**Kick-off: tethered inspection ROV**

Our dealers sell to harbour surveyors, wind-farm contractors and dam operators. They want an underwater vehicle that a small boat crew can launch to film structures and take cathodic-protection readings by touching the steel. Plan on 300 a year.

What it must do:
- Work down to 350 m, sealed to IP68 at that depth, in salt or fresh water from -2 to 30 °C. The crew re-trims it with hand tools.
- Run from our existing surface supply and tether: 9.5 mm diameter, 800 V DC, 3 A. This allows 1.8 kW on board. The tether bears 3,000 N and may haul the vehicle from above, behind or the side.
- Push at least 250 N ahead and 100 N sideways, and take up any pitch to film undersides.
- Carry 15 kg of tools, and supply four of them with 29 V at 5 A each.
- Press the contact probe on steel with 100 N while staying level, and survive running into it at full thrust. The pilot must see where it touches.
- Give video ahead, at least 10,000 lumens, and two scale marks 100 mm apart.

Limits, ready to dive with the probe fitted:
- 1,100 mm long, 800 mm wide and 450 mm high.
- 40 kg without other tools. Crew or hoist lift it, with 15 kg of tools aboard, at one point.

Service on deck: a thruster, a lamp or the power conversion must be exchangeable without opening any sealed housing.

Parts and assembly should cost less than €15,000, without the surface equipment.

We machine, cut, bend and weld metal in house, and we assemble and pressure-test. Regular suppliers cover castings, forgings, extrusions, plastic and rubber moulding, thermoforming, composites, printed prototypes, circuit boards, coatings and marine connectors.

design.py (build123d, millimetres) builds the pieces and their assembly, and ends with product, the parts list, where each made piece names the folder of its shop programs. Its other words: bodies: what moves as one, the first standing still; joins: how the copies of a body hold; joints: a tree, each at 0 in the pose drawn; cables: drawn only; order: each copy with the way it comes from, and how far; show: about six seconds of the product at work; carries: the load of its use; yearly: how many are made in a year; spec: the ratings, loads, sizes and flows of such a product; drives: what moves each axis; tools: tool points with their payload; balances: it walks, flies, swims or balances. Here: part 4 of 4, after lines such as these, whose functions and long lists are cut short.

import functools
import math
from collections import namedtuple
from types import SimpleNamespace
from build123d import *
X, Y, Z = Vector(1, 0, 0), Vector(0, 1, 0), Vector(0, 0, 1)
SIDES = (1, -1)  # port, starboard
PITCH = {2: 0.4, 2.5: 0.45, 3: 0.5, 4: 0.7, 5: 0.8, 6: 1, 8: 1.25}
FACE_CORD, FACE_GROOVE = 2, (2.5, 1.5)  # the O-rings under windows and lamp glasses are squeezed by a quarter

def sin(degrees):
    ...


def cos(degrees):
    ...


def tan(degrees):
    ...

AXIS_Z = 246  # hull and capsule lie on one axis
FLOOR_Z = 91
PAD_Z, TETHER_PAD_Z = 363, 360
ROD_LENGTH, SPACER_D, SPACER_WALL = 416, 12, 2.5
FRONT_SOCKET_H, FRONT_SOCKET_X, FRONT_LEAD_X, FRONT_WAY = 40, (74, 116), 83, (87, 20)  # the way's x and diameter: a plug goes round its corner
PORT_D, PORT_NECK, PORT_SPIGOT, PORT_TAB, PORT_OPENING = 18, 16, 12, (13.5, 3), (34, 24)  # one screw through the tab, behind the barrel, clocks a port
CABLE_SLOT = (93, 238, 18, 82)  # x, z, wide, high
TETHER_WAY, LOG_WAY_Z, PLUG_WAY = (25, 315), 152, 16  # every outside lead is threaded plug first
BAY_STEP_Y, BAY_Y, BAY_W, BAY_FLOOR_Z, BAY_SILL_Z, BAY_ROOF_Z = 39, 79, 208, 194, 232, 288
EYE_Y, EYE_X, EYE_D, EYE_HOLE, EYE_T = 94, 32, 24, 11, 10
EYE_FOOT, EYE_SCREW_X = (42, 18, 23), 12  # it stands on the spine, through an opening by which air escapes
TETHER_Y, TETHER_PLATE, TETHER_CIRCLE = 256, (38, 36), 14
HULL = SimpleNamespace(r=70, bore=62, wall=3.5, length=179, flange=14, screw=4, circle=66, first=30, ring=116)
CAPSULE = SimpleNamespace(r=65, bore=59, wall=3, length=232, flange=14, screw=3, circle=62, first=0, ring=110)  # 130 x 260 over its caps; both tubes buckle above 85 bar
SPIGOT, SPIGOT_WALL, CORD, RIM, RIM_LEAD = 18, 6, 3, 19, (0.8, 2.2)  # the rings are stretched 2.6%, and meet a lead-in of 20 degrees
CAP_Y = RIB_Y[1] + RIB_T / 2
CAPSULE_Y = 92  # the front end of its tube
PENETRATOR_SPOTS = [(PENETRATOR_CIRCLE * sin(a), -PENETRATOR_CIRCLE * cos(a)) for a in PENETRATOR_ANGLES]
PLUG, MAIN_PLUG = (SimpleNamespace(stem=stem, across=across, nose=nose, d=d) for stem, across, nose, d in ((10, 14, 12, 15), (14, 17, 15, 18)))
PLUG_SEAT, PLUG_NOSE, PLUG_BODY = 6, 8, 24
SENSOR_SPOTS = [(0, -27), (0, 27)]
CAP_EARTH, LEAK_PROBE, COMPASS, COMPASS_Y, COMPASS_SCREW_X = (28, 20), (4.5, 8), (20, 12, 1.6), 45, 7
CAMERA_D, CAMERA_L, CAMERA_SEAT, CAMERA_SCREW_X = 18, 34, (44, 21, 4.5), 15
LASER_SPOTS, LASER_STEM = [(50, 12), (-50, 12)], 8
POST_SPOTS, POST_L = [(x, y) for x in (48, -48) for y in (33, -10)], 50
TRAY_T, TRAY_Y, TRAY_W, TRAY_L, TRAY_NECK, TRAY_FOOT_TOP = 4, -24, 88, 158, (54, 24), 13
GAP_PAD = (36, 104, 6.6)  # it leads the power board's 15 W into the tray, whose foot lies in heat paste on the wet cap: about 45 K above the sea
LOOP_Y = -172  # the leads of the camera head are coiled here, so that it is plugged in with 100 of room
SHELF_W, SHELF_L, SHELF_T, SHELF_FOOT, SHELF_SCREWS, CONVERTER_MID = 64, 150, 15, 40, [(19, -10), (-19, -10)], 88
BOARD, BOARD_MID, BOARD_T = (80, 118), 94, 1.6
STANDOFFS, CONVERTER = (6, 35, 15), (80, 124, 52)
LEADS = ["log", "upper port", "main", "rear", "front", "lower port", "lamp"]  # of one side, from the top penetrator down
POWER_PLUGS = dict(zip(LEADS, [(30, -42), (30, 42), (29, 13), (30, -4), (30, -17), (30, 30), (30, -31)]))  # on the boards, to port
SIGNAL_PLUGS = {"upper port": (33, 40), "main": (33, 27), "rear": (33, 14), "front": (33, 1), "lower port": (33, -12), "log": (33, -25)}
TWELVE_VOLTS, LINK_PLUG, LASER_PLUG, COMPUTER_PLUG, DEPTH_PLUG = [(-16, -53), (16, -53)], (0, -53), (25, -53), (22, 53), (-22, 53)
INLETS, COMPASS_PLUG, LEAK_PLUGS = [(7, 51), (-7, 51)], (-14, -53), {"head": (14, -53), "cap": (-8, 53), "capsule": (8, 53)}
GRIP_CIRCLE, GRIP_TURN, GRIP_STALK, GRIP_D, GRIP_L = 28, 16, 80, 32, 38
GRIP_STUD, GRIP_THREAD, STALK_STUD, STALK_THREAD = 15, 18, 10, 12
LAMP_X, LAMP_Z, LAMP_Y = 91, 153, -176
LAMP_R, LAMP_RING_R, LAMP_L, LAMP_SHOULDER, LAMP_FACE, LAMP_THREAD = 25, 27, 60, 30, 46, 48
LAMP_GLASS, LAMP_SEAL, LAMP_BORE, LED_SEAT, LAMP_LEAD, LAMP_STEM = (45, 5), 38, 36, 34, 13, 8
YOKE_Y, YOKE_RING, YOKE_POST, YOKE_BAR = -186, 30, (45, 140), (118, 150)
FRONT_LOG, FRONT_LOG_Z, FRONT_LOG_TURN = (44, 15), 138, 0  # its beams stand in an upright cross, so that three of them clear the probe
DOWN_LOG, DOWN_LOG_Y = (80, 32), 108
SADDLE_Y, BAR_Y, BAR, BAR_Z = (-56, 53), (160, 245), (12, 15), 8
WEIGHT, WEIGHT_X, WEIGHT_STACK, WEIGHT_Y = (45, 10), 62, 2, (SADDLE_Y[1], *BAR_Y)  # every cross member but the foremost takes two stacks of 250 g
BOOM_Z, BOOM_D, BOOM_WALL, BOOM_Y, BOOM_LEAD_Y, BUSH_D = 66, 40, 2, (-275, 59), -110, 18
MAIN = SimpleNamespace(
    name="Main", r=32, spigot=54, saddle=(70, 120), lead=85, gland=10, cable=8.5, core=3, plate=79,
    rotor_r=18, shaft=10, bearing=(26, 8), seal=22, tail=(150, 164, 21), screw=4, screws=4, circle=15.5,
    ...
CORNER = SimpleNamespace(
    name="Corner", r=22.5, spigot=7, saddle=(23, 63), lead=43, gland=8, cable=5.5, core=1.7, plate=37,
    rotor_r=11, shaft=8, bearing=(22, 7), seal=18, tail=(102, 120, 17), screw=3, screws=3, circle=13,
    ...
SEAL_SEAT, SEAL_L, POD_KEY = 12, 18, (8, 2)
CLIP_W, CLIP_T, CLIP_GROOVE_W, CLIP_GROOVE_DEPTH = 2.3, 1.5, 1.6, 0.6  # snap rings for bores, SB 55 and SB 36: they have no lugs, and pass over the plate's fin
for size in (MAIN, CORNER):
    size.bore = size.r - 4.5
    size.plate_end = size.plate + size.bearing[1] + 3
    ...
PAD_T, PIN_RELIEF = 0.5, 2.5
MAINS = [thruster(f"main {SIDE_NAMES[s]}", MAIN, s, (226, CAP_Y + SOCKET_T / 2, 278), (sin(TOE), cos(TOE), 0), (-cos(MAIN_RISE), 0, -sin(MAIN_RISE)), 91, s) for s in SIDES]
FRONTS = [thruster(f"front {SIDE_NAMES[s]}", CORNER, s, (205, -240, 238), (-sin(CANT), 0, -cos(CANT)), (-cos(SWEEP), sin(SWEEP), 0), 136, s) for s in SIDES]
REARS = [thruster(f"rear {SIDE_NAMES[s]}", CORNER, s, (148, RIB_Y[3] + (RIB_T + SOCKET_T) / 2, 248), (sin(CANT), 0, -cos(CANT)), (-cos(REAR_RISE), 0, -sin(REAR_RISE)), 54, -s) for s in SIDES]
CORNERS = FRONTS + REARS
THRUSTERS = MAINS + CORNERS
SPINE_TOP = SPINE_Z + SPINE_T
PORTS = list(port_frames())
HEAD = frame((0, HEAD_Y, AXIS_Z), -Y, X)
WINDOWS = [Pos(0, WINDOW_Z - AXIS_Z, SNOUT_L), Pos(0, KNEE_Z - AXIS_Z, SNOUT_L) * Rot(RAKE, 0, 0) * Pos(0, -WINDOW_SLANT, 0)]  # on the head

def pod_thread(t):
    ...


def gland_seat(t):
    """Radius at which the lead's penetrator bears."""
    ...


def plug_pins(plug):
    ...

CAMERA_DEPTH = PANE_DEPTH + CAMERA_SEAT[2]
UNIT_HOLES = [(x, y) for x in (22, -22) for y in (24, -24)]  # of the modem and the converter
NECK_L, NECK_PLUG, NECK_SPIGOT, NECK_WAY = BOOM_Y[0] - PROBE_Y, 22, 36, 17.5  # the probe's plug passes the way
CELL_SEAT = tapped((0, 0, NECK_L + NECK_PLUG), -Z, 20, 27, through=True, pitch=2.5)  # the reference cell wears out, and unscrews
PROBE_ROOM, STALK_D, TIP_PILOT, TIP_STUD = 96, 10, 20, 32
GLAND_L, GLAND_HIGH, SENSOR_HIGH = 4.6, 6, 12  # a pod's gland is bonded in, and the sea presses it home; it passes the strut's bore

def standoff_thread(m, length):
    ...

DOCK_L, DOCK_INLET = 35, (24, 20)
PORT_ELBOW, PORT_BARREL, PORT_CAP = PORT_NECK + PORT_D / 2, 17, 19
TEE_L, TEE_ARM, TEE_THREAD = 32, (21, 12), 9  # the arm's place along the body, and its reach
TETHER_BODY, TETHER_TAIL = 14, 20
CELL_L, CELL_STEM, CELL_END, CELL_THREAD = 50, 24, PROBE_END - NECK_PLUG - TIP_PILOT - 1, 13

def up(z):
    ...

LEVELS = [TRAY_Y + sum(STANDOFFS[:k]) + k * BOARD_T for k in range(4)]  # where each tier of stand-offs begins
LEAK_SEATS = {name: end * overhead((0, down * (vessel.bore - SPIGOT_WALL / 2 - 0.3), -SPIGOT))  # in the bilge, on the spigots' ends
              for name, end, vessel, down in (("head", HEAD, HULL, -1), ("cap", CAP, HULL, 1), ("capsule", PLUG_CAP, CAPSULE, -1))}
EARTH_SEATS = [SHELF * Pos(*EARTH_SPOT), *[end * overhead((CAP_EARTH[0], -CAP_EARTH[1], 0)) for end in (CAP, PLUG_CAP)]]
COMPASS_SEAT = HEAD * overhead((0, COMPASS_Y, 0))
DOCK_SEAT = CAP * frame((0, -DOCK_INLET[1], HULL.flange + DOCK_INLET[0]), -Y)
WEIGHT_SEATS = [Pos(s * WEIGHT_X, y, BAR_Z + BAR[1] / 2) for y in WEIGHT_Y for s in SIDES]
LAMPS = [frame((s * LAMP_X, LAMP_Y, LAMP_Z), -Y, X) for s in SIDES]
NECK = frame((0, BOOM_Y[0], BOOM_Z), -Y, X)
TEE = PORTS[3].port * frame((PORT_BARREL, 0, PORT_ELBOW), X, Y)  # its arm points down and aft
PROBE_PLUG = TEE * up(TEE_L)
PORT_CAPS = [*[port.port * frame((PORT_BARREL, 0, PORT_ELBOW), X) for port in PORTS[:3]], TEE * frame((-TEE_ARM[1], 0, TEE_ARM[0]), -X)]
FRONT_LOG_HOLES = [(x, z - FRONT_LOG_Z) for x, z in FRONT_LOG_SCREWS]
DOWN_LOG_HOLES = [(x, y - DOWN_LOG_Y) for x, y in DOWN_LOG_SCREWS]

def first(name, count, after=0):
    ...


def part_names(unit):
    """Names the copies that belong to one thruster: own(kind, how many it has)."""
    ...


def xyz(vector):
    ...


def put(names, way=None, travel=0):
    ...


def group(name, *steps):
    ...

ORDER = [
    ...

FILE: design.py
    group("capsule", put("Capsule grip cap-1"), put("Vent plug-2", Y, 25), put("Capsule O-ring-3", -Y, 25), put("Capsule O-ring-4", -Y, 25), put("Cooling shelf-1", -Y, 30),
          put(first("Shelf screw", 2), -Y, 175), put("Earth screw-1", -Y, 20), put("Converter-1", Z, 100), put(first("Converter screw", 4), -Z, 60), put("Capsule tube-1", -Y, 170),
          put(first("Capsule screw", 6, 6), Y, 45), put("@plug cap", -Y, 35), put(first("Capsule screw", 6), -Y, 80), put(first("Stalk stud", 2), Y, 20), put(first("Grip stalk", 2), Y, 30), put(first("Grip", 2), Y, 25),
          put("Key rail-1", -Z, 10), put(first("Rail screw", 2), -Z, 20)),
    group("bow rib", put("Bow rib-1"), put(first("Front socket", 2), -Y, 20), put(first("Front socket screw", 8), Y, 25), put(first("Port block", 2, 2), Y, 20), put(first("Port block screw", 4, 4), Y, 50)),
    group("aft rib", put("Aft rib-1"), put("Aft float-1", -Y, 20), put("Stern float-1", Y, 20)),
    group("stern rib", put("Stern rib-1"), put(first("Strut socket", 2, 2), Y, 20), put(first("Socket screw", 8, 8), Y, 50),
          put(first("Anode", 2), Y, 45), put(first("Anode screw", 2), Y, 50)),
    group("belly", put("Lower shell-1"), put("Downward log-1", -Z, 25), put(first("Downward log screw", 4), Z, 250)),
    *[group(f"lamp {k}", put(f"Lamp body-{k}"), put(f"Lamp gland-{k}", Y, 15), put(f"LED-{k}", -Y, 25), put(f"Reflector-{k}", -Y, 25), put(f"Lamp O-ring-{k}", -Y, 15),
            put(f"Lamp glass-{k}", -Y, 15), put(f"Lamp gasket-{k}", -Y, 15), put(f"Lamp ring-{k}", -Y, 35)) for k in (1, 2)],
    group("lamps", put("Lamp yoke-1"), put(["@lamp 1"], -Y, 30), put(["@lamp 2"], -Y, 30), put("Lamp pinch screw-1", X, 50), put("Lamp pinch screw-2", -X, 50),
          put("Forward log-1", -Y, 70), put(first("Forward log screw", 2), Y, 35)),
    group("cowl", put("Nose cowl-1"), put("Cowl float-1", Y, 90)),
    group("handle", put("Handle-1"), put(first("Handle foot", 2), -Z, 15)),
    group("probe", put("Probe neck-1"), put("Reference cell-1", -Y, 30), put("Probe body-1", -Y, 175), put("Probe screw-1", Z, 25), put("Probe screw-2", -Z, 25), put("Probe tip-1", -Y, 50),
          put("Probe float-1", X, 20), put("Probe float-2", -X, 20), *[put(first(f"Probe float {kind}", 2, 2 * k), X * s, 45) for kind in ("washer", "screw") for k, s in enumerate(SIDES)]),
    group("skid", put("Truss-1"), put([*first("Boom saddle", 2), *first("Cross bar", 2)], -X, 20), put(first("Truss screw", 4), X, 25), put("Truss-2", -X, 20), put(first("Truss screw", 4, 4), -X, 25),
          put("Boom-1", -Y, 180), put("Boom plug-1", Y, 20), put(first("Boom pinch screw", 2), Z, 45), put("@probe", -Y, 45), put(first("Neck screw", 2), -Z, 70), put("Cable bush-1", -X, 20),
          *[put(first("Trim weight", len(WEIGHT_SEATS), k * len(WEIGHT_SEATS)), Z, 90) for k in range(WEIGHT_STACK)], put(first("Weight screw", len(WEIGHT_SEATS)), Z, 100)),
    put("Main rib-1"), put(first("Strut socket", 2), Y, 20), put(first("Socket screw", 8), Y, 50), put(first("Port block", 2), -Y, 20), put(first("Port block screw", 4), -Y, 50),
    put("@hull", Y, 300), put(first("Hull mount screw", 4), Y, 70), put("Bow float-1", -Y, 260), put(first("Bow spacer", 4), -Y, 260), put("@bow rib", -Y, 150),
    put(first("Tie rod", 4), -Y, 550), put(first("Tie nut", 4), -Y, 130), put("Nose float-1", -Y, 140), put(first("Middle spacer", 4), Y, 300), put("@aft rib", Y, 300), put(first("Stern spacer", 4), Y, 110),
    put("@stern rib", Y, 40), put(first("Tie nut", 4, 4), Y, 50), put("Spine-1", Z, 30), put(first("Spine screw", 6), Z, 35),
    put("@belly", -Z, 240), put(first("Belly screw", 2), -Z, 50), put(first("Hanger", 4), -Z, 40), put(first("Hanger screw", 8), -Z, 60),
    *[put(f"{name}-{k + 1}", X * port.side, 90) for name in ("Tool port", "Port screw") for k, port in enumerate(PORTS)],
    *[{"put": [name], "path": [xyz((at * up(12)).position - at.position), xyz(X * port.side * 70)]} for name, at, port in zip([*first("Port cap", 3), "Port tee-1", "Port cap-4", "Probe plug-1"], [*PORT_CAPS[:3], TEE, PORT_CAPS[3], PROBE_PLUG], PORTS + PORTS[3:] * 2)],
    *[step for k, unit in enumerate(THRUSTERS) for step in (put(f"@{unit.name}", -unit.inward, 150), put(f"Key screw-{k + 1}", unit.up, 130), put(f"Strut set screw-{k + 1}", unit.up, 130))],
    put("Upper shell-1", Z, 130), put(first("Shell screw", 6), Z, 70), put("@handle", Z, 20), put(first("Handle screw", 4), Z, 70), put("Tether eye-1", Z, 60), put(first("Eye screw", 2), Z, 70),
    put("Tether socket-1", Z, 70), put(first("Tether socket screw", 3), Z, 70), put("Tether cap-1", Z, 50),
    put("@cowl", -Y, 170), put("Bezel-1", -Y, 130), put(first("Bezel screw", 4), -Y, 100),
    put(first("Post", 2), -Y, 210), put("@lamps", -Y, 160), put(first("Post washer", 2), -Y, 140), put(first("Yoke screw", 2), -Y, 210),
    {"put": ["Inlet plug-1"], "path": [xyz(Z * 10), xyz(Y * 340)]}, put([*first("Lead plug", 12), *first("Main plug", 2)], Y, 340),
    put("@capsule", Y, 320), put(first("Post", 2, 2), Y, 190), put("Latch bar-1", Y, 140), put(first("Post washer", 2, 2), Y, 140), put(first("Latch screw", 2), Y, 200),
    put("@skid", -Z, 100), put(first("Skid screw", 2), X, 260), put(first("Skid screw", 2, 2), -X, 260),
]


def cable(d, corners, finish="black rubber"):
    """A lead along straight runs between corners, bent at a little over three diameters."""
    corners = [Vector(p) for p in corners]
    ways = [(b - a).normalized() for a, b in zip(corners, corners[1:])]
    through = [(corners[0], ways[0])]
    for corner, a, b in zip(corners[1:], ways, ways[1:]):
        half = a.get_angle(b) / 2
        run = 3.2 * d * tan(half)
        through += [(corner - a * run, a), (corner + b * run, b)] if half > 1 else []
    through.append((corners[-1], ways[-1]))
    return {"d": d, "finish": finish, "through": [["frame", xyz(p), xyz(way)] for p, way in through]}


def at_point(place, *point):
    return (place * Pos(*point)).position


def from_hull(spot, side, d):
    """A lead's first run, from its plug (counted from the top) aft to its first corner."""
    x, down = PENETRATOR_SPOTS[spot]
    return [(side * x, y, AXIS_Z - down) for y in (PLUG_END, bay_y(d))]


PLUG_END = CAP_Y + HULL.flange + PLUG_SEAT + PLUG_BODY


def bay_y(d):
    return PLUG_END + 3.22 * d


def to_gland(unit):
    """A thruster's lead runs out through its strut, and bends onto the gland's axis."""
    t = unit.size
    return [unit.root + unit.inward * 32, *[at_point(unit.pod, x, 0, t.lead) for x in (t.r + 11, gland_seat(t) + GLAND_HIGH)]]


def on_strut(unit, x):
    """Where the strut's axis is so far from the centre plane."""
    return unit.root + unit.inward * ((unit.side * x - unit.root.X) / unit.inward.X)


def outer_leads(k):
    s, small, slot = SIDES[k], CORNER.cable, SIDES[k] * CABLE_SLOT[0]
    upper, lower = PORTS[k].port.position, PORTS[k + 2].port.position
    lamp_z = LAMP_Z + LAMP_LEAD
    y, main_x, log_z = bay_y(small), 100, FRONT_LOG_Z + 2
    log = ([(24, y + 7, 232), (5, y + 7, 185), (5, y + 7, 120), (0, DOWN_LOG_Y, 120), (0, DOWN_LOG_Y, FLOOR_Z + 10)] if s > 0 else
           [(-24, y + 7, 232), (-5, y + 7, 185), (-5, y + 7, LOG_WAY_Z), (0, 20, LOG_WAY_Z), (0, -40, LOG_WAY_Z), (0, -95, log_z), (0, -165, log_z), (0, -172, FRONT_LOG_Z), (0, YOKE_Y + 4, FRONT_LOG_Z)])
    rear = from_hull(3, s, small)[0]
    return [
        cable(small, [*from_hull(0, s, small), *log]),
        cable(small, [*from_hull(1, s, small), (slot, y, 273), (slot, upper.Y, 273), (s * 124, upper.Y, upper.Z), upper - X * s * PORT_SPIGOT]),
        cable(MAIN.cable, [*from_hull(2, s, MAIN.cable), (s * main_x, bay_y(MAIN.cable), 256), on_strut(MAINS[k], main_x), *to_gland(MAINS[k])]),
        cable(small, [rear, Vector(rear) + Y * 12, (s * 70, PLUG_END + 21, AXIS_Z - 4), (s * 70, 250, AXIS_Z - 4), on_strut(REARS[k], 70), *to_gland(REARS[k])]),
        cable(small, [*from_hull(4, s, small), (slot, y, 226), (slot, -30, 226), (s * FRONT_LEAD_X, -95, FRONTS[k].root.Z), on_strut(FRONTS[k], FRONT_LEAD_X), *to_gland(FRONTS[k])]),
        cable(small, [*from_hull(5, s, small), (slot, y, 212), (slot, -25, 212), (s * 84, -62, lower.Z + 6), (s * 88, lower.Y, lower.Z), lower - X * s * PORT_SPIGOT]),
        cable(small, [*from_hull(6, s, small), (slot, y, 201), (slot, -18, 201), (s * LAMP_X, -58, lamp_z), (s * LAMP_X, LAMP_Y + GLAND_HIGH, lamp_z)]),
        *[cable(1, [at_point(LAMPS[k], *p) for p in ((x, LAMP_LEAD + 0.5, LAMP_STEM), (x, LAMP_LEAD + 0.5, LED_SEAT + 0.8), (2 * x, 9.5, LED_SEAT + 0.8))], f"{colour} plastic")
          for x, colour in zip(SIDES, ("red", "black"))],
    ]


def tether_lead():
    """Potted into the socket, it is let down through the spine plug first, and laid in from the capsule's tunnel."""
    (x, z), inlet = TETHER_WAY, at_point(DOCK_SEAT, 0, 0, PLUG_BODY)
    return cable(5.5, [(0, TETHER_Y, TETHER_PAD_Z - TETHER_TAIL), (0, TETHER_Y, z + 3), (x, TETHER_Y - 40, z), (x, BAY_Y + 20, z), (0, inlet.Y, z), inlet])


def probe_lead():
    (end, bend), cell = (at_point(PROBE_PLUG, 0, 0, PORT_CAP + run) for run in (0, 20)), at_point(NECK, 0, 0, NECK_L + NECK_PLUG - CELL_STEM)
    return cable(4, [cell, (0, BOOM_LEAD_Y, BOOM_Z), (-50, BOOM_LEAD_Y, BOOM_Z), (bend.X + 15, bend.Y, BOOM_Z + 10), bend, end])


def pod_leads(unit):
    """Supply and signal cores from the gland to the driver's plugs, and the three phases from theirs to the stator."""
    t = unit.size
    d, top, mouth, way = t.core, t.fin_flat + PAD_T + BOARD_T, gland_seat(t) - GLAND_L, t.notch_r + 0.8 * t.core
    lane, beside, edge = top + t.supply.high + 3.3 * d, 1.5 * t.phases.pitch + 1.5 * d, t.driver[0] / 2 - 1.4
    onto = lambda spot, high: [(-spot[0], lane, t.driver_at + spot[1]), (-spot[0], top + high, t.driver_at + spot[1])]
    out = lambda y, x: [(mouth, y, t.lead), (edge, y, t.lead - 0.85 * (mouth - edge)), (edge, y, t.plate - 3.2 * d), (x, lane, t.driver_at + t.phases.y)]
    plus, minus = plug_pins(t.supply)
    runs = [(d, "red", [*out(-0.5 * d, beside + 1.1 * d), *onto(plus, t.supply.high)]), (d, "black", [*out(0.5 * d, beside), *onto(minus, t.supply.high)]),
            (1, "white", [*out(d + 0.4, beside + 2 * d), *onto(t.signal, 4.3)]),
            *[(d, "blue", [*onto(spot, t.phases.high)[::-1], (-spot[0], lane, t.plate - 22), (x, way, t.plate - 4), (x, way, t.plate_end - 6), (x, t.rotor_r + 3.5, t.stator_at + 0.5)])
              for spot, x in zip(plug_pins(t.phases), (1.05 * d, 0, -1.05 * d))]]
    return [cable(size, [at_point(unit.pod, *p) for p in corners], f"{colour} plastic") for size, colour, corners in runs]


def in_hull(d, colour, *corners):
    """A lead whose corners are given from the middle of the hull cap's inner face."""
    return cable(d, [(x, CAP_Y + y, AXIS_Z + z) for x, y, z in corners], f"{colour} plastic")


def drop(spot, tier, lane, side=1):
    """The last two corners of a lead that comes down onto a board's plug."""
    x, y = side * spot[0], spot[1] - BOARD_MID
    return [(x, y, lane), (x, y, LEVELS[tier] + (10, 4)[tier - 1])]


def coil(y, r, start, turn, lead=0):
    """Corners of a lead's spare length: so many degrees round the axis from a start, which is counted from port upward."""
    steps = round(abs(turn) / 45)
    return [(r * cos(start + turn * k / steps), y + lead * k / steps, r * sin(start + turn * k / steps)) for k in range(steps + 1)]


def from_cap(point):
    return Vector(point) - Vector(0, CAP_Y, AXIS_Z)


def to_modem(side, x):
    low = TRAY_Y - 12
    return [(side * 40, -21, low + 10), (side * 36, -34, low), (side * x, -44, low), (side * x, 40 - BOARD_MID, low)]


def hull_leads(side):
    """Each penetrator's tails part: power cores, drawn as one, to the power board; signal cores to the control board, and a tool port's Ethernet to the switch."""
    leads = []
    for k, (name, (x, down)) in enumerate(zip(LEADS, PENETRATOR_SPOTS)):
        start = [(side * x, 0, -down), (side * x, -9, -down)]
        rise, lane, level = [(side * 44, -19, -27)] * (down > 30), side * (57 if name == "main" else 49 + 4 * (k % 2)), 14 - 3.5 * (k // 2)
        last = drop(POWER_PLUGS[name], 1, level, side)
        leads.append(in_hull(4.2 if name == "main" else 2.4, "red", *start, *rise, (lane, -34, level), (lane, last[0][1], level), *last))
        if name in SIGNAL_PLUGS:
            last = drop(SIGNAL_PLUGS[name], 2, LEVELS[2] + 10, side)
            lane = (side * (44 + 1.6 * (k % 3)), LEVELS[2] + 10 - 1.6 * (k // 3))
            leads.append(in_hull(1.5, "white", *start, *rise, (lane[0], -30, lane[1]), (lane[0], last[0][1], lane[1]), *last))
        if "port" in name:
            leads.append(in_hull(1.5, "blue", *start, *to_modem(side, 20 - k)))
    return leads


def head_leads():
    """Lasers, compass, leak probe and cameras, each with a service loop."""
    front, high, mid = -BOARD[1] / 2 - BOARD_MID, LEVELS[3] + 3, LEVELS[2] + 10
    onto = lambda spot, side=1: [(side * spot[0], LOOP_Y + 6, mid), *drop(spot, 2, mid, side)]
    tail = lambda place, *runs: [from_cap(at_point(place, 0, 0, run)) for run in runs]
    leads = []
    for side in SIDES:
        stem = tail(HEAD * Pos(side * LASER_SPOTS[0][0], LASER_SPOTS[0][1]), HULL.flange - LASER_STEM, -5)
        for k, colour in enumerate(("red", "black")):
            loop = [(side * x, y, z) for x, y, z in coil(LOOP_Y - 1.2 * k + 1.3 * side, 49, -15, -215)]
            leads.append(in_hull(1, colour, *[p + X * 1.1 * (k - 0.5) for p in stem], *loop, *[Vector(p) + X * 1.1 * (k - 0.5) for p in onto(LASER_PLUG, side)]))
    leads.append(in_hull(1.5, "white", *tail(COMPASS_SEAT, COMPASS[2] + 2, 9), *coil(LOOP_Y + 2, 44, 60, -270), *onto(COMPASS_PLUG)))
    leads.append(in_hull(1, "white", *tail(LEAK_SEATS["head"], LEAK_PROBE[1], LEAK_PROBE[1] + 7), (0, LOOP_Y + 19, -50), *coil(LOOP_Y + 2, 41, -110, -180), *onto(LEAK_PLUGS["head"])))
    for window, x, r, start in zip(WINDOWS, (-16, -22), (31, 27), (45, 0)):
        lens = tail(HEAD * window, -CAMERA_DEPTH - CAMERA_L, -CAMERA_DEPTH - CAMERA_L - 12)
        leads.append(in_hull(2, "grey", *lens, *coil(LOOP_Y - 10, r, start, -200 - start, 6), (x, LOOP_Y + 2, high), (x, front + 3, high)))
    return leads


def unit_leads():
    """Dock, modem, depth sensor, leak probes, earth, and the links between the boards. The dock's 62 A run as a short pair, 140 from the compass."""
    back, front, low, high, mid = BOARD[1] / 2 - BOARD_MID, -BOARD[1] / 2 - BOARD_MID, TRAY_Y - 12, LEVELS[3] + 3, LEVELS[2] + 10
    modem, computer, turn, lug = -40 - BOARD_MID, front + 3, front - 9, LEVELS[1] + 9
    plug_in = lambda spot, tier, lane: drop(spot, tier, lane)[::-1]
    aft = lambda spot: [(spot[0], -24, mid), *drop(spot, 2, mid)]
    sensor, probe, earth = Vector(SENSOR_SPOTS[0][0], 0, -SENSOR_SPOTS[0][1]), from_cap(at_point(LEAK_SEATS["cap"], 0, 0, LEAK_PROBE[1])), from_cap(at_point(EARTH_SEATS[1], 0, 0, 4))
    return [
        *[in_hull(5, colour, (s * 2.6, 0, 0), (s * 2.6, -10, 0), (x, -30, lug), (x, y - BOARD_MID, lug)) for s, (x, y), colour in zip(SIDES, INLETS, ("red", "black"))],
        in_hull(1.5, "blue", (6, 0, 6), (6, -12, 6), (38, -14, -6), *to_modem(1, 10)),
        in_hull(2.5, "green", (0, 0, 7), (0, -13, 7), earth - Y * 9, earth),
        in_hull(2.5, "blue", (20, modem, low), (20, turn, low), (20, turn, high), (20, computer, high)),
        in_hull(1.5, "red", *plug_in(TWELVE_VOLTS[0], 1, 4), (TWELVE_VOLTS[0][0] + 4, turn, 4), (TWELVE_VOLTS[0][0] + 6, turn, high), (TWELVE_VOLTS[0][0] + 6, computer, high)),
        in_hull(1.5, "red", *plug_in(TWELVE_VOLTS[1], 1, 4), (TWELVE_VOLTS[1][0], turn - 2, 4), (TWELVE_VOLTS[1][0], turn - 2, low), (TWELVE_VOLTS[1][0], modem, low)),
        in_hull(1.5, "white", *plug_in(LINK_PLUG, 1, 4), (0, turn, 4), (0, turn, mid), *drop(LINK_PLUG, 2, mid)),
        in_hull(1.5, "white", *plug_in(COMPUTER_PLUG, 2, mid), (COMPUTER_PLUG[0], back + 10, mid), (COMPUTER_PLUG[0], back + 10, high + 1), (COMPUTER_PLUG[0], back - 3, high + 1)),
        in_hull(1.5, "white", sensor, sensor - Y * 8, *aft(DEPTH_PLUG)),
        in_hull(1, "white", probe, probe - Y * 4, (-36, -27, -40), (-38, -20, -20), *aft(LEAK_PLUGS["cap"])),
        in_hull(1, "white", (-6, 0, 6), (-6, -18, 6), *aft(LEAK_PLUGS["capsule"])),
    ]


def capsule_leads():
    """From the dock's plug to the converter, the earth screws and the leak probe. A coil of each that goes to the converter or its shelf lets the plug cap be wired with 100 of room."""
    start, end = CAPSULE_Y - CAP_Y, CAPSULE_Y + CAPSULE.length - CONVERTER_MID - CONVERTER[1] / 2 - CAP_Y
    on_shelf, on_cap = (from_cap(at_point(seat, 0, 0, 4)) for seat in EARTH_SEATS[::2])
    probe = from_cap(at_point(LEAK_SEATS["capsule"], 0, 0, LEAK_PROBE[1]))

    def coiled(d, colour, angle, last):
        first = Vector(5 * cos(angle), start, 5 * sin(angle))
        return in_hull(d, colour, first, first + Y * 18, *coil(start + 27, 42, angle + 40, 200, 26), last - Y * 20, last)
    return [*[coiled(d, colour, angle, Vector(9 * cos(angle - 60), end, 9 * sin(angle - 60))) for d, colour, angle in ((5, "red", 180), (5, "black", 90), (4, "orange", 0))],
            coiled(2.5, "green", 270, on_shelf), in_hull(2.5, "green", (0, start, 0), (0, start + 13, 0), on_cap + Y * 9, on_cap),
            in_hull(1, "white", (-5, start, -6), (-5, start + 10, -6), (0, start + 18, -48), (0, start + 31, -48), probe + Y * 5, probe)]


OTHER_LEADS = [tether_lead(), probe_lead(), *[lead for unit in THRUSTERS for lead in pod_leads(unit)], *hull_leads(1), *hull_leads(-1), *head_leads(), *unit_leads(), *capsule_leads()]


ALUMINIUM, SHEET, STAINLESS, BEARING_STEEL = "aluminium 6061-T6", "aluminium 5052-H32", "stainless steel 316", "bearing steel 100Cr6"
YELLOW, BLACK, ANODISED, STEEL = "#e6d20a plastic", "#1c1c1e plastic", "#202124 anodised", "stainless steel"


def thread(male, d, pitch, start, end):
    return {"male": male, "d": d, "pitch": pitch, "from": xyz(start), "to": xyz(end)}


def made(name, material, finish, **more):
    return {name: {"folder": name.lower().replace(" ", "_"), "material": material, "finish": finish, **more}}


def bought(name, what, finish=STEEL, material=STAINLESS, **more):
    return {name: {"bought": what, "finish": finish, "material": material, **more}}


def thruster_pieces(t, motor, stator_grams, rotor_grams, bearing):
    n, end = t.name, t.saddle[0]
    seal = f"balanced cartridge face seal {t.shaft} x {t.seal} x {SEAL_L}, silicon carbide, with oil chamber, back-up lip and clamp collar, 50 bar at 5000 rpm"
    fine = lambda male, z: [thread(male, pod_thread(t), 1, (0, 0, t.spigot - (not male)), (0, 0, z))]
    return {
        **made(f"{n} housing", ALUMINIUM, ANODISED, threads=fine(True, end - 9.5)), **made(f"{n} nose cap", ALUMINIUM, ANODISED, threads=fine(False, end - 8)),
        **made(f"{n} bearing plate", ALUMINIUM, "aluminium"), **made(f"{n} shaft", STAINLESS, STEEL), **made(f"{n} duct", "PA6-GF30", BLACK),
        **made(f"{n} right propeller", "aluminium A356", "#3a3b3f anodised"), **made(f"{n} left propeller", "aluminium A356", "#3a3b3f anodised"),
        **made(f"{n} saddle A", "PA6-GF30", BLACK), **made(f"{n} saddle B", "PA6-GF30", BLACK), **made(f"{n} guard", STAINLESS, STEEL),
        **bought(f"{n} stator", motor, "copper", "copper", grams=stator_grams), **bought(f"{n} rotor", motor, "blackened steel", "mild steel S235", grams=rotor_grams),
        **bought(f"{n} bearing outer", f"BEARING {bearing}", material=BEARING_STEEL), **bought(f"{n} bearing inner", f"BEARING {bearing}", material=BEARING_STEEL),
        **bought(f"{n} O-ring", f"ORING {2 * t.r - 6:g}x1.5", "black rubber", "rubber NBR"),
        **bought(f"{n} shaft seal", seal), **bought(f"{n} seal sleeve", seal),
        **bought(f"{n} anode", f"zinc shaft anode M{t.nut} with locking patch", "zinc", "zinc", threads=blind_threads([(0, 0)], t.nut, t.anode[1] - 2.5)),
        **bought(f"{n} circlip", f"snap ring for bores SB {2 * t.bore:g}, {CLIP_W} x {CLIP_T}", material="stainless spring steel 301", flexible=True),
        **bought(f"{n} gland", f"potted cable penetrator M{t.gland} x 0.75 for {t.cable} mm", ANODISED, ALUMINIUM, threads=[thread(True, t.gland, 0.75, (0, 0, 0), (0, 0, -GLAND_L))]),
        **bought(f"{n} duct screw", f"ISO4762 M{t.screw}x{2 * t.screw + 2}"), **bought(f"{n} drive pin", f"ISO2338 3x{2 * t.hub_r - 6}"),
        **bought(f"{n} washer", f"ISO7089 M{t.nut}"), **bought(f"{n} nut", f"ISO10511 M{t.nut}"),
    }


def standoff(name, m, length):
    threads = [thread(True, m, PITCH[m], (0, 0, 0), (0, 0, -6)), thread(False, m, PITCH[m], (0, 0, length), (0, 0, length - standoff_thread(m, length)))]
    return bought(name, f"hexagon spacer M{m} x {length}, male and female", threads=threads)


def blind_threads(spots, m, depth):
    return [thread(False, m, PITCH[m], (*at, 0), (*at, depth)) for at in spots]


def stem(d, pitch, length):
    return [thread(True, d, pitch, (0, 0, 0), (0, 0, -length))]


# All are A4 stainless. Those in metal without a lock nut go in with thread-locker, which also keeps the sea from between steel and aluminium.
FASTENERS = {
    "ISO4762 M2x5": ["Camera screw", "Compass screw"], "ISO4762 M2.5x6": ["Main driver screw", "Driver screw"], "ISO4762 M3x6": ["Computer screw"], "ISO4762 M3x20": ["Converter screw", "Capsule screw"], "ISO4762 M3x12": ["Saddle bolt"],
    "ISO4762 M3x16": ["Guard bolt"], "ISO4762 M4x6": ["Earth screw"], "ISO4762 M4x10": ["Shell screw", "Tray screw", "Dock screw", "Port screw"],
    "ISO4762 M4x14": ["Bezel screw"], "ISO4762 M4x18": ["Lamp pinch screw"], "ISO4762 M4x20": ["Shelf screw"],
    "ISO4762 M4x22": ["Hull screw", "Hull mount screw"], "ISO4762 M4x40": ["Socket screw"], "ISO4762 M4x45": ["Port block screw"], "ISO4762 M5x14": ["Key screw"],
    "ISO4762 M5x16": ["Anode screw", "Front socket screw", "Forward log screw"], "ISO4762 M5x22": ["Boom pinch screw"], "ISO4762 M5x30": ["Hanger screw", "Weight screw"], "ISO4762 M5x75": ["Latch screw"],
    "ISO4762 M5x80": ["Yoke screw"], "ISO7380 M3x8": ["Window screw"], "ISO7380 M3x10": ["Modem screw"], "ISO7380 M3x20": ["Tether socket screw"], "ISO7380 M4x12": ["Downward log screw", "Rail screw"],
    "ISO7380 M4x10": ["Neck screw"], "ISO7380 M4x16": ["Probe screw"], "ISO7380 M4x25": ["Handle screw", "Probe float screw"], "ISO7380 M5x10": ["Belly screw"], "ISO7380 M5x16": ["Truss screw"],
    "ISO7380 M5x25": ["Spine screw"], "ISO7380 M6x16": ["Skid screw"], "ISO7380 M8x35": ["Eye screw"], "ISO4026 M5x10": ["Strut set screw"], "ISO10511 M3": ["Saddle nut", "Guard nut"], "ISO10511 M6": ["Tie nut"],
    "ISO7089 M4": ["Probe float washer"], "ISO7089 M5": ["Post washer"], "ROD M6x16": ["Stalk stud"], f"ROD M6x{ROD_LENGTH}": ["Tie rod"], "TAPPING 2.9x13": ["Grille screw"],
}
ANODISED_PIECES = [
    "Bow rib", "Main rib", "Aft rib", "Stern rib", "Bow spacer", "Middle spacer", "Stern spacer", "Spine", "Strut socket", "Front socket", "Tether eye", "Main port strut", "Main starboard strut",
    "Front port strut", "Front starboard strut", "Rear strut", "Hull tube", "Camera head", "Hull cap", "Capsule tube", "Capsule plug cap", "Capsule grip cap", "Latch bar", "Post", "Lamp yoke",
    "Hanger", "Truss", "Boom saddle", "Cross bar", "Boom", "Key rail",
]
PIECES = {}
for entry in [
    *[made(name, "ASA", YELLOW) for name in ("Upper shell", "Lower shell", "Nose cowl")], made("Bezel", "ASA", BLACK), made("Inlet grille", "PA6-GF30", BLACK),
    *[made(name, ALUMINIUM, ANODISED) for name in ANODISED_PIECES],
    *[made(name, STAINLESS, "#26272a paint") for name in ("Handle", "Handle foot", "Window frame", "Trim weight")],
    *[made(name, "foam", "#2c2d30 plastic") for name in ("Cowl float", "Nose float", "Bow float", "Aft float", "Stern float")], made("Probe float", "foam", "#252628 plastic"),
    *[made(name, "FR4", "green") for name in ("Main driver", "Motor driver", "Power board", "Control board")],
    made("Tray", SHEET, "aluminium"), made("Cooling shelf", ALUMINIUM, "aluminium"),
    *[made(name, "rubber NBR", "black rubber") for name in ("Window gasket", "Lamp gasket")], made("Reflector", ALUMINIUM, "polished aluminium"),
    made("Lamp body", ALUMINIUM, ANODISED, threads=[thread(True, LAMP_THREAD, 1, (0, 0, LAMP_SHOULDER + 2.5), (0, 0, LAMP_FACE))]),
    made("Lamp ring", ALUMINIUM, ANODISED, threads=[thread(False, LAMP_THREAD, 1, (0, 0, LAMP_SHOULDER + 0.5), (0, 0, LAMP_FACE + 0.5))]),
    made("Grip stalk", ALUMINIUM, ANODISED, threads=[thread(True, 6, 1, (0, 0, GRIP_STALK + 2), (0, 0, GRIP_STALK + GRIP_STUD))]),
    made("Grip", "acetal (POM)", BLACK, threads=blind_threads([(0, 0)], 6, GRIP_THREAD)),
    *[made(name, "acetal (POM)", BLACK) for name in ("Port block", "Probe body", "Probe neck")],
    made("Probe tip", STAINLESS, STEEL, threads=[thread(True, 6, 1, (0, 0, -TIP_PILOT - 2), (0, 0, -TIP_STUD))]),
    thruster_pieces(MAIN, "frameless brushless motor 54 x 50, 29 V 750 W", 420, 270, 6000), thruster_pieces(CORNER, "frameless brushless motor 35 x 50, 29 V 320 W", 185, 95, 608),
    *[bought(name, size) for size, names in FASTENERS.items() for name in names],
    standoff("Nose post", 4, POST_L), *[standoff(f"{name} stand-off", 3, length) for name, length in zip(("Low", "Tall", "Top"), STANDOFFS)],
    bought("Hull O-ring", f"O-ring {HULL.ring} x {CORD}", "black rubber", "rubber NBR"),
    bought("Capsule O-ring", f"O-ring {CAPSULE.ring} x {CORD}", "black rubber", "rubber NBR"), bought("Lamp O-ring", f"ORING {LAMP_SEAL}x{FACE_CORD}", "black rubber", "silicone"),
    bought("Window O-ring", f"O-ring 43 x {FACE_CORD}", "black rubber", "rubber NBR"),
    *[bought(name, f"self-adhesive glass-cloth thermal pad {size} x {PAD_T}", "grey rubber", "silicone") for name, size in (("Main thermal pad", "38 x 87"), ("Thermal pad", "26 x 45"))],
    bought("Gap pad", "soft thermal gap pad {} x {} x {}, 3 W/mK".format(*GAP_PAD), "grey rubber", "silicone", grams=60), bought("Anode", "zinc anode 26 x 8", "zinc", "zinc"),
    bought("Cable bush", f"slit push-in bush for an {BUSH_D} hole, bore 4.4", "black rubber", "rubber NBR"), bought("Boom plug", f"ribbed tube insert for {BOOM_D} x {BOOM_WALL}", BLACK, "TPE"),
    bought("Window", "plano-concave window of toughened glass 56 x 32 x 6, R12", "clear", "glass"), bought("Lamp glass", "toughened glass disc 45 x 5", "clear", "glass"),
    bought("LED", "COB LED 27 V 42 W 6000 lm 5500 K", "#f3e27a plastic", "aluminium 5052-H32", grams=2),
    bought("Camera", "4K camera module 12 MP with lens, 5 V 2 W", BLACK, ALUMINIUM, grams=28),
    bought("Laser", "underwater laser module 660 nm, 5 V 0.1 W", ANODISED, ALUMINIUM, grams=20, threads=stem(8, 0.75, LASER_STEM)),
    *[bought(name, what, threads=stem(10, 1, HULL.flange)) for name, what in (
        ("Depth sensor", "depth and temperature sensor 50 bar, M10 x 1, 3.3 V"), ("Vent plug", "vacuum test plug M10 x 1"))],
    *[bought(name, f"underwater bulkhead penetrator M{size.stem} x 1 with keyed contacts, {poles}, 60 bar", ANODISED, ALUMINIUM,
             threads=[*stem(size.stem, 1, HULL.flange), thread(True, size.nose, 1, (0, 0, PLUG_SEAT), (0, 0, PLUG_SEAT + PLUG_NOSE))])
      for name, size, poles in (("Penetrator", PLUG, "2 x 20 A and 6 signal pins"), ("Main penetrator", MAIN_PLUG, "2 x 45 A and 2 signal pins"))],
    *[bought(name, f"underwater cable plug M{size.nose} x 1, {poles}, 60 bar", BLACK, ALUMINIUM, threads=[thread(False, size.nose, 1, (0, 0, 0), (0, 0, PLUG_NOSE + 1))])
      for name, size, poles in (("Lead plug", PLUG, "2 x 20 A and 6 signal pins"), ("Main plug", MAIN_PLUG, "2 x 45 A and 2 signal pins"), ("Inlet plug", PLUG, "1000 V 5 A and earth"))],
    bought("Leak probe", "self-adhesive leak probe with a sponge tip, 3.3 V", "#d8d8d0 plastic", "PVC"), bought("Compass", "three-axis compass module, I2C, 3.3 V", "#27613a plastic", "FR4"),
    bought("Lamp gland", "potted cable penetrator M8 x 0.75", ANODISED, ALUMINIUM, threads=stem(8, 0.75, LAMP_STEM)),
    bought("Dock socket", "underwater flange socket 80 A with floating insert, earth, pilot pins and 1000 V side inlet", BLACK, grams=170,
           threads=[thread(True, PLUG.nose, 1, *[(0, -DOCK_INLET[1] - run, DOCK_INLET[0]) for run in (0, PLUG_NOSE)])]),
    bought("Dock plug", "underwater flange plug 80 A and 1000 V with earth and pilot pins", BLACK, grams=150),
    bought("Computer", "video and navigation computer with heat sink, blower and two 128 GB stores, 12 V 15 W", "#27613a plastic", "FR4", grams=160),
    bought("Modem", "tether modem with Ethernet switch, 12 V 4 W", "aluminium", ALUMINIUM, grams=90, threads=blind_threads(UNIT_HOLES, 3, 8)),
    bought("Converter", "isolated DC converter 800 V to 29.2 V 1800 W with input fuse, thermal cut-out and an input that bleeds below 60 V in 1 min", "aluminium", ALUMINIUM, grams=900, threads=blind_threads(UNIT_HOLES, 3, 8)),
    bought("Forward log", "Doppler velocity log 0.15 to 10 m, 29 V 3 W", BLACK, "acetal (POM)", grams=110, threads=blind_threads(FRONT_LOG_HOLES, 5, 11)),
    bought("Downward log", "Doppler velocity log 0.1 to 100 m, 29 V 4 W", BLACK, "acetal (POM)", grams=420, threads=blind_threads(DOWN_LOG_HOLES, 4, 11)),
    bought("Tool port", "underwater elbow socket 29 V 5 A with Ethernet and UART, on a potted lead", "blackened steel", grams=70, threads=[thread(True, 14, 1, (PORT_BARREL, 0, PORT_ELBOW), (PORT_BARREL + 9, 0, PORT_ELBOW))]),
    *[bought(name, what, "#2c2d30 plastic", "acetal (POM)", threads=[thread(False, 14, 1, (0, 0, 0), (0, 0, 10))]) for name, what in (("Port cap", "sealing cap M14 x 1"), ("Probe plug", "underwater cable plug M14 x 1"))],
    bought("Port tee", "underwater T-piece M14 x 1 with coupling nut: UART and 29 V at its end, Ethernet and 29 V 5 A on its arm", "#2c2d30 plastic", "acetal (POM)",
           threads=[thread(False, 14, 1, (0, 0, 0), (0, 0, 10)), thread(True, 14, 1, (0, 0, TEE_L), (0, 0, TEE_L + TEE_THREAD)),
                    thread(True, 14, 1, *[(-TEE_ARM[1] - run, 0, TEE_ARM[0]) for run in (0, TEE_THREAD)])]),
    bought("Tether socket", "underwater flange socket 1000 V 5 A for a 9.5 mm tether, on a potted lead", "blackened steel", grams=90, threads=[thread(True, 22, 1, (0, 0, TETHER_BODY - 6), (0, 0, TETHER_BODY + 6))]),
    bought("Tether cap", "sealing cap M22 x 1", threads=[thread(False, 22, 1, (0, 0, 0), (0, 0, 13))]),
    bought("Reference cell", "silver/silver chloride reference cell with tip contact, isolated digitiser and UART, 29 V 0.3 W", "#d8d8d0 plastic", "PVC", grams=60,
           threads=[*stem(CELL_SEAT.tap, CELL_SEAT.pitch, CELL_STEM), thread(False, 6, 1, (0, 0, CELL_END), (0, 0, CELL_END - CELL_THREAD))]),
]:
    PIECES.update(entry)


def thruster_joins(unit):
    """The glue is retaining compound, which heat undoes; the circlip takes the thrust."""
    own = part_names(unit)
    one = lambda kind: own(kind)[0]
    outer, inner = own("bearing outer", 2), own("bearing inner", 2)
    return [
        [one("stator"), one("housing"), "glue"], [one("rotor"), one("shaft"), "glue"], [one("shaft seal"), one("housing"), "press"], [one("seal sleeve"), one("shaft"), "clamp"],
        [outer[0], one("bearing plate"), "press"], [outer[1], one("housing"), "press"], *[[race, one("shaft"), "press"] for race in inner], [one("drive pin"), one("shaft"), "press"],
        [one("thermal pad"), one("bearing plate"), "glue"], [one("gland"), one("housing"), "glue"],
    ]


def turning(unit):
    own = part_names(unit)
    return [*[name for kind in ("shaft", "rotor", "seal sleeve", "drive pin", "propeller", "washer", "nut", "anode") for name in own(kind)], *own("bearing inner", 2)]


def spin_up(turns, units, signs):
    """Angles for thrust toward each pod's nose where the sign is positive."""
    return {unit.name: -turns * sign * unit.hand for unit, sign in zip(units, signs)}


product = {
    "name": "Inspection ROV with cathodic-protection probe",
    "yearly": 300,
    "pieces": PIECES,
    "bodies": {"frame": ["Main rib-1"], **{f"{unit.name} propeller": turning(unit) for unit in THRUSTERS}},
    "joins": [
        *[join for unit in THRUSTERS for join in thruster_joins(unit)],
        *[["Handle-1", foot, "weld"] for foot in first("Handle foot", 2)],  # TIG, from below
        ["Cowl float-1", "Nose cowl-1", "glue"], ["Nose float-1", "Bow rib-1", "glue"], ["Bow float-1", "Main rib-1", "glue"], ["Aft float-1", "Aft rib-1", "glue"], ["Stern float-1", "Aft rib-1", "glue"],
        ["Boom plug-1", "Boom-1", "press"], ["Cable bush-1", "Boom-1", "press"], ["Gap pad-1", "Tray-1", "glue"],
        *[[probe, end, "glue"] for probe, end in zip(first("Leak probe", 3), ("Camera head-1", "Hull cap-1", "Capsule plug cap-1"))],
        *[[f"{name}-{k}", f"Lamp body-{k}", "glue"] for name in ("LED", "Reflector") for k in (1, 2)], *[[f"Lamp body-{k}", "Lamp yoke-1", "clamp"] for k in (1, 2)],
        *[["Boom-1", saddle, "clamp"] for saddle in first("Boom saddle", 2)],
    ],
    "joints": [{"name": unit.name, "type": "hinge", "on": "frame", "moves": f"{unit.name} propeller", "at": xyz(at_point(unit.pod, 0, 0, unit.size.rear_bearing)), "axis": xyz(unit.axis)} for unit in THRUSTERS],

    # Direct drive: 3,300 rpm on the mains, 3,700 at the corners.
    "drives": [{"joint": unit.name, "by": [part_names(unit)(kind)[0] for kind in ("stator", "rotor")], "rated": rated, "peak": 1.5 * rated, "speed": 6 * rpm, "brake": False}
               for units, rated, rpm in ((MAINS, 1.9, 3300), (CORNERS, 0.65, 3700)) for unit in units],
    "tools": [{"on": "Boom saddle-2", "at": [0, SADDLE_Y[1], BOOM_Z], "payload_kg": 15}],
    "balances": True,
    # Rails: source, volts, amperes.
    #   800 V, 3 A     surface box > tether socket > dock's side inlet > fused converter in the capsule; the modem's signal rides on it.
    #                  The box's supply floats behind an insulation monitor. The tether's screen ends on earth screws in the hull's cap, the capsule's
    #                  plug cap and its shelf; bare faces bond tubes, caps, frame, handle and anodes to these, and each lead's screen its pod or lamp
    #   29.2 V, 62 A   converter > dock > shunts on the power board. The control board reads that current and gives the thrusters what is left of 60 A:
    #                  56 A with the lamps on, 36 A with four full tool ports as well. Both mains at their rating take 52 A
    #   drives, 29.2 V six P-channel switches on the power board, which raise it softly; fused 40 A for each main and 20 A for each corner. The drivers
    #                  let their motors coast above 32 V, and a brake resistor holds the rail at 33 V
    #   12 V, 2.5 A    step-down on the power board > computer, modem, control board
    #   5 V and 3.3 V  regulators on the control board > lasers; controller, inertial unit, compass, depth sensor, leak probes
    # Loads: driver or input, and the cable that reaches it.
    #   2 main motors, 26 A and 39 A at the peak (plugs of 45 A and more), and 4 corner motors, 11 A and 16.5 A (20 A and more): a sensorless driver
    #     in each pod; a lead with two power and two signal cores through the strut to its plug on the hull cap; no brakes
    #   2 lamps, 27 V 1.5 A: two constant-current drivers on the power board; leads through the main and bow ribs. The sea cools them,
    #     and the control board holds them at a tenth until the depth sensor is under water
    #   4 tool ports, 29.2 V 5 A, fused 7 A, with Ethernet from the modem's switch and a serial line to the control board. The probe hangs on the lower
    #     starboard one's T-piece, and sends the voltage between its tip and its cell down that line; a tool on the T-piece has the 5 A and Ethernet
    #   2 velocity logs: 1 A fuse on the power board, serial ports of the control board; 2 cameras: the computer, which feeds them
    #   compass, in the top of the camera head, and depth sensor: the control board's I2C
    #   3 leak probes, in the bilge at each end of the hull and in the capsule's (through the dock's pilot pins): an input each on the control board
    # Plugs that keep the small leads apart, all JST: lamps XH 2, logs' supply PH 2, computer's and modem's supply XH 3, lasers ZH 2, leak probes GH 2.
    # Stop: the surface box's latching stop button drops its contactor and with it every rail, for there is no battery. The motor lock,
    #   a leak, or 2.5 s without a signal takes RUN away, and the switches cut the drives' rail while cameras and lamps stay on.
    #   A leak in the capsule drops the box's contactor too.
    "cables": [*outer_leads(0), *outer_leads(1), *OTHER_LEADS],
    "order": ORDER,
    "show": [
        {"move": spin_up(-720, CORNERS, (1, 1, 1, 1)), "seconds": 1.3, "steady": True},
        {"light": True, "seconds": 0.4},
        {"move": spin_up(1080, MAINS, (1, 1)), "seconds": 1.5, "steady": True},
        {"move": {**spin_up(720, CORNERS, (0, -2, -2, 0)), **spin_up(360, MAINS, (4, 2))}, "seconds": 1.3, "steady": True},
        {"move": {**spin_up(720, CORNERS, (1, -1, -3, -1)), **spin_up(360, MAINS, (7, 5))}, "seconds": 1.5, "steady": True},
    ],
    "carries": [{"on": first("Boom saddle", 2), "newtons": 150}],
    "spec": {
        "grams": 32000,
        "size": [None, None, 400],
        "volts": 29.2, "watts": 1800,  # the converter's output, which the tether feeds at 800 V
        "ip": 68,  # hull, capsule, pods and lamps bear 35 bar from outside, and the rest floods
        "loads": [  # lifted with its payload by the handle; the tether's strength, up, aft and abeam; full thrust; the probe pressed on
            {"on": "Handle-1", "newtons": 490, "way": [0, 0, 1]},
            *[{"on": "Tether eye-1", "newtons": 3000, "way": xyz(way), "at": [EYE_X, EYE_Y, SPINE_TOP + EYE_FOOT[2] - EYE_T / 2]} for way in (Z, Y, X)],
            {"on": "Main housing-1", "newtons": 147, "way": xyz(-MAINS[0].axis)}, {"on": "Corner housing-1", "newtons": 85, "way": xyz(-FRONTS[0].axis)},
            {"on": "Probe tip-1", "newtons": 294, "way": [0, 1, 0]},
        ],
    },
}
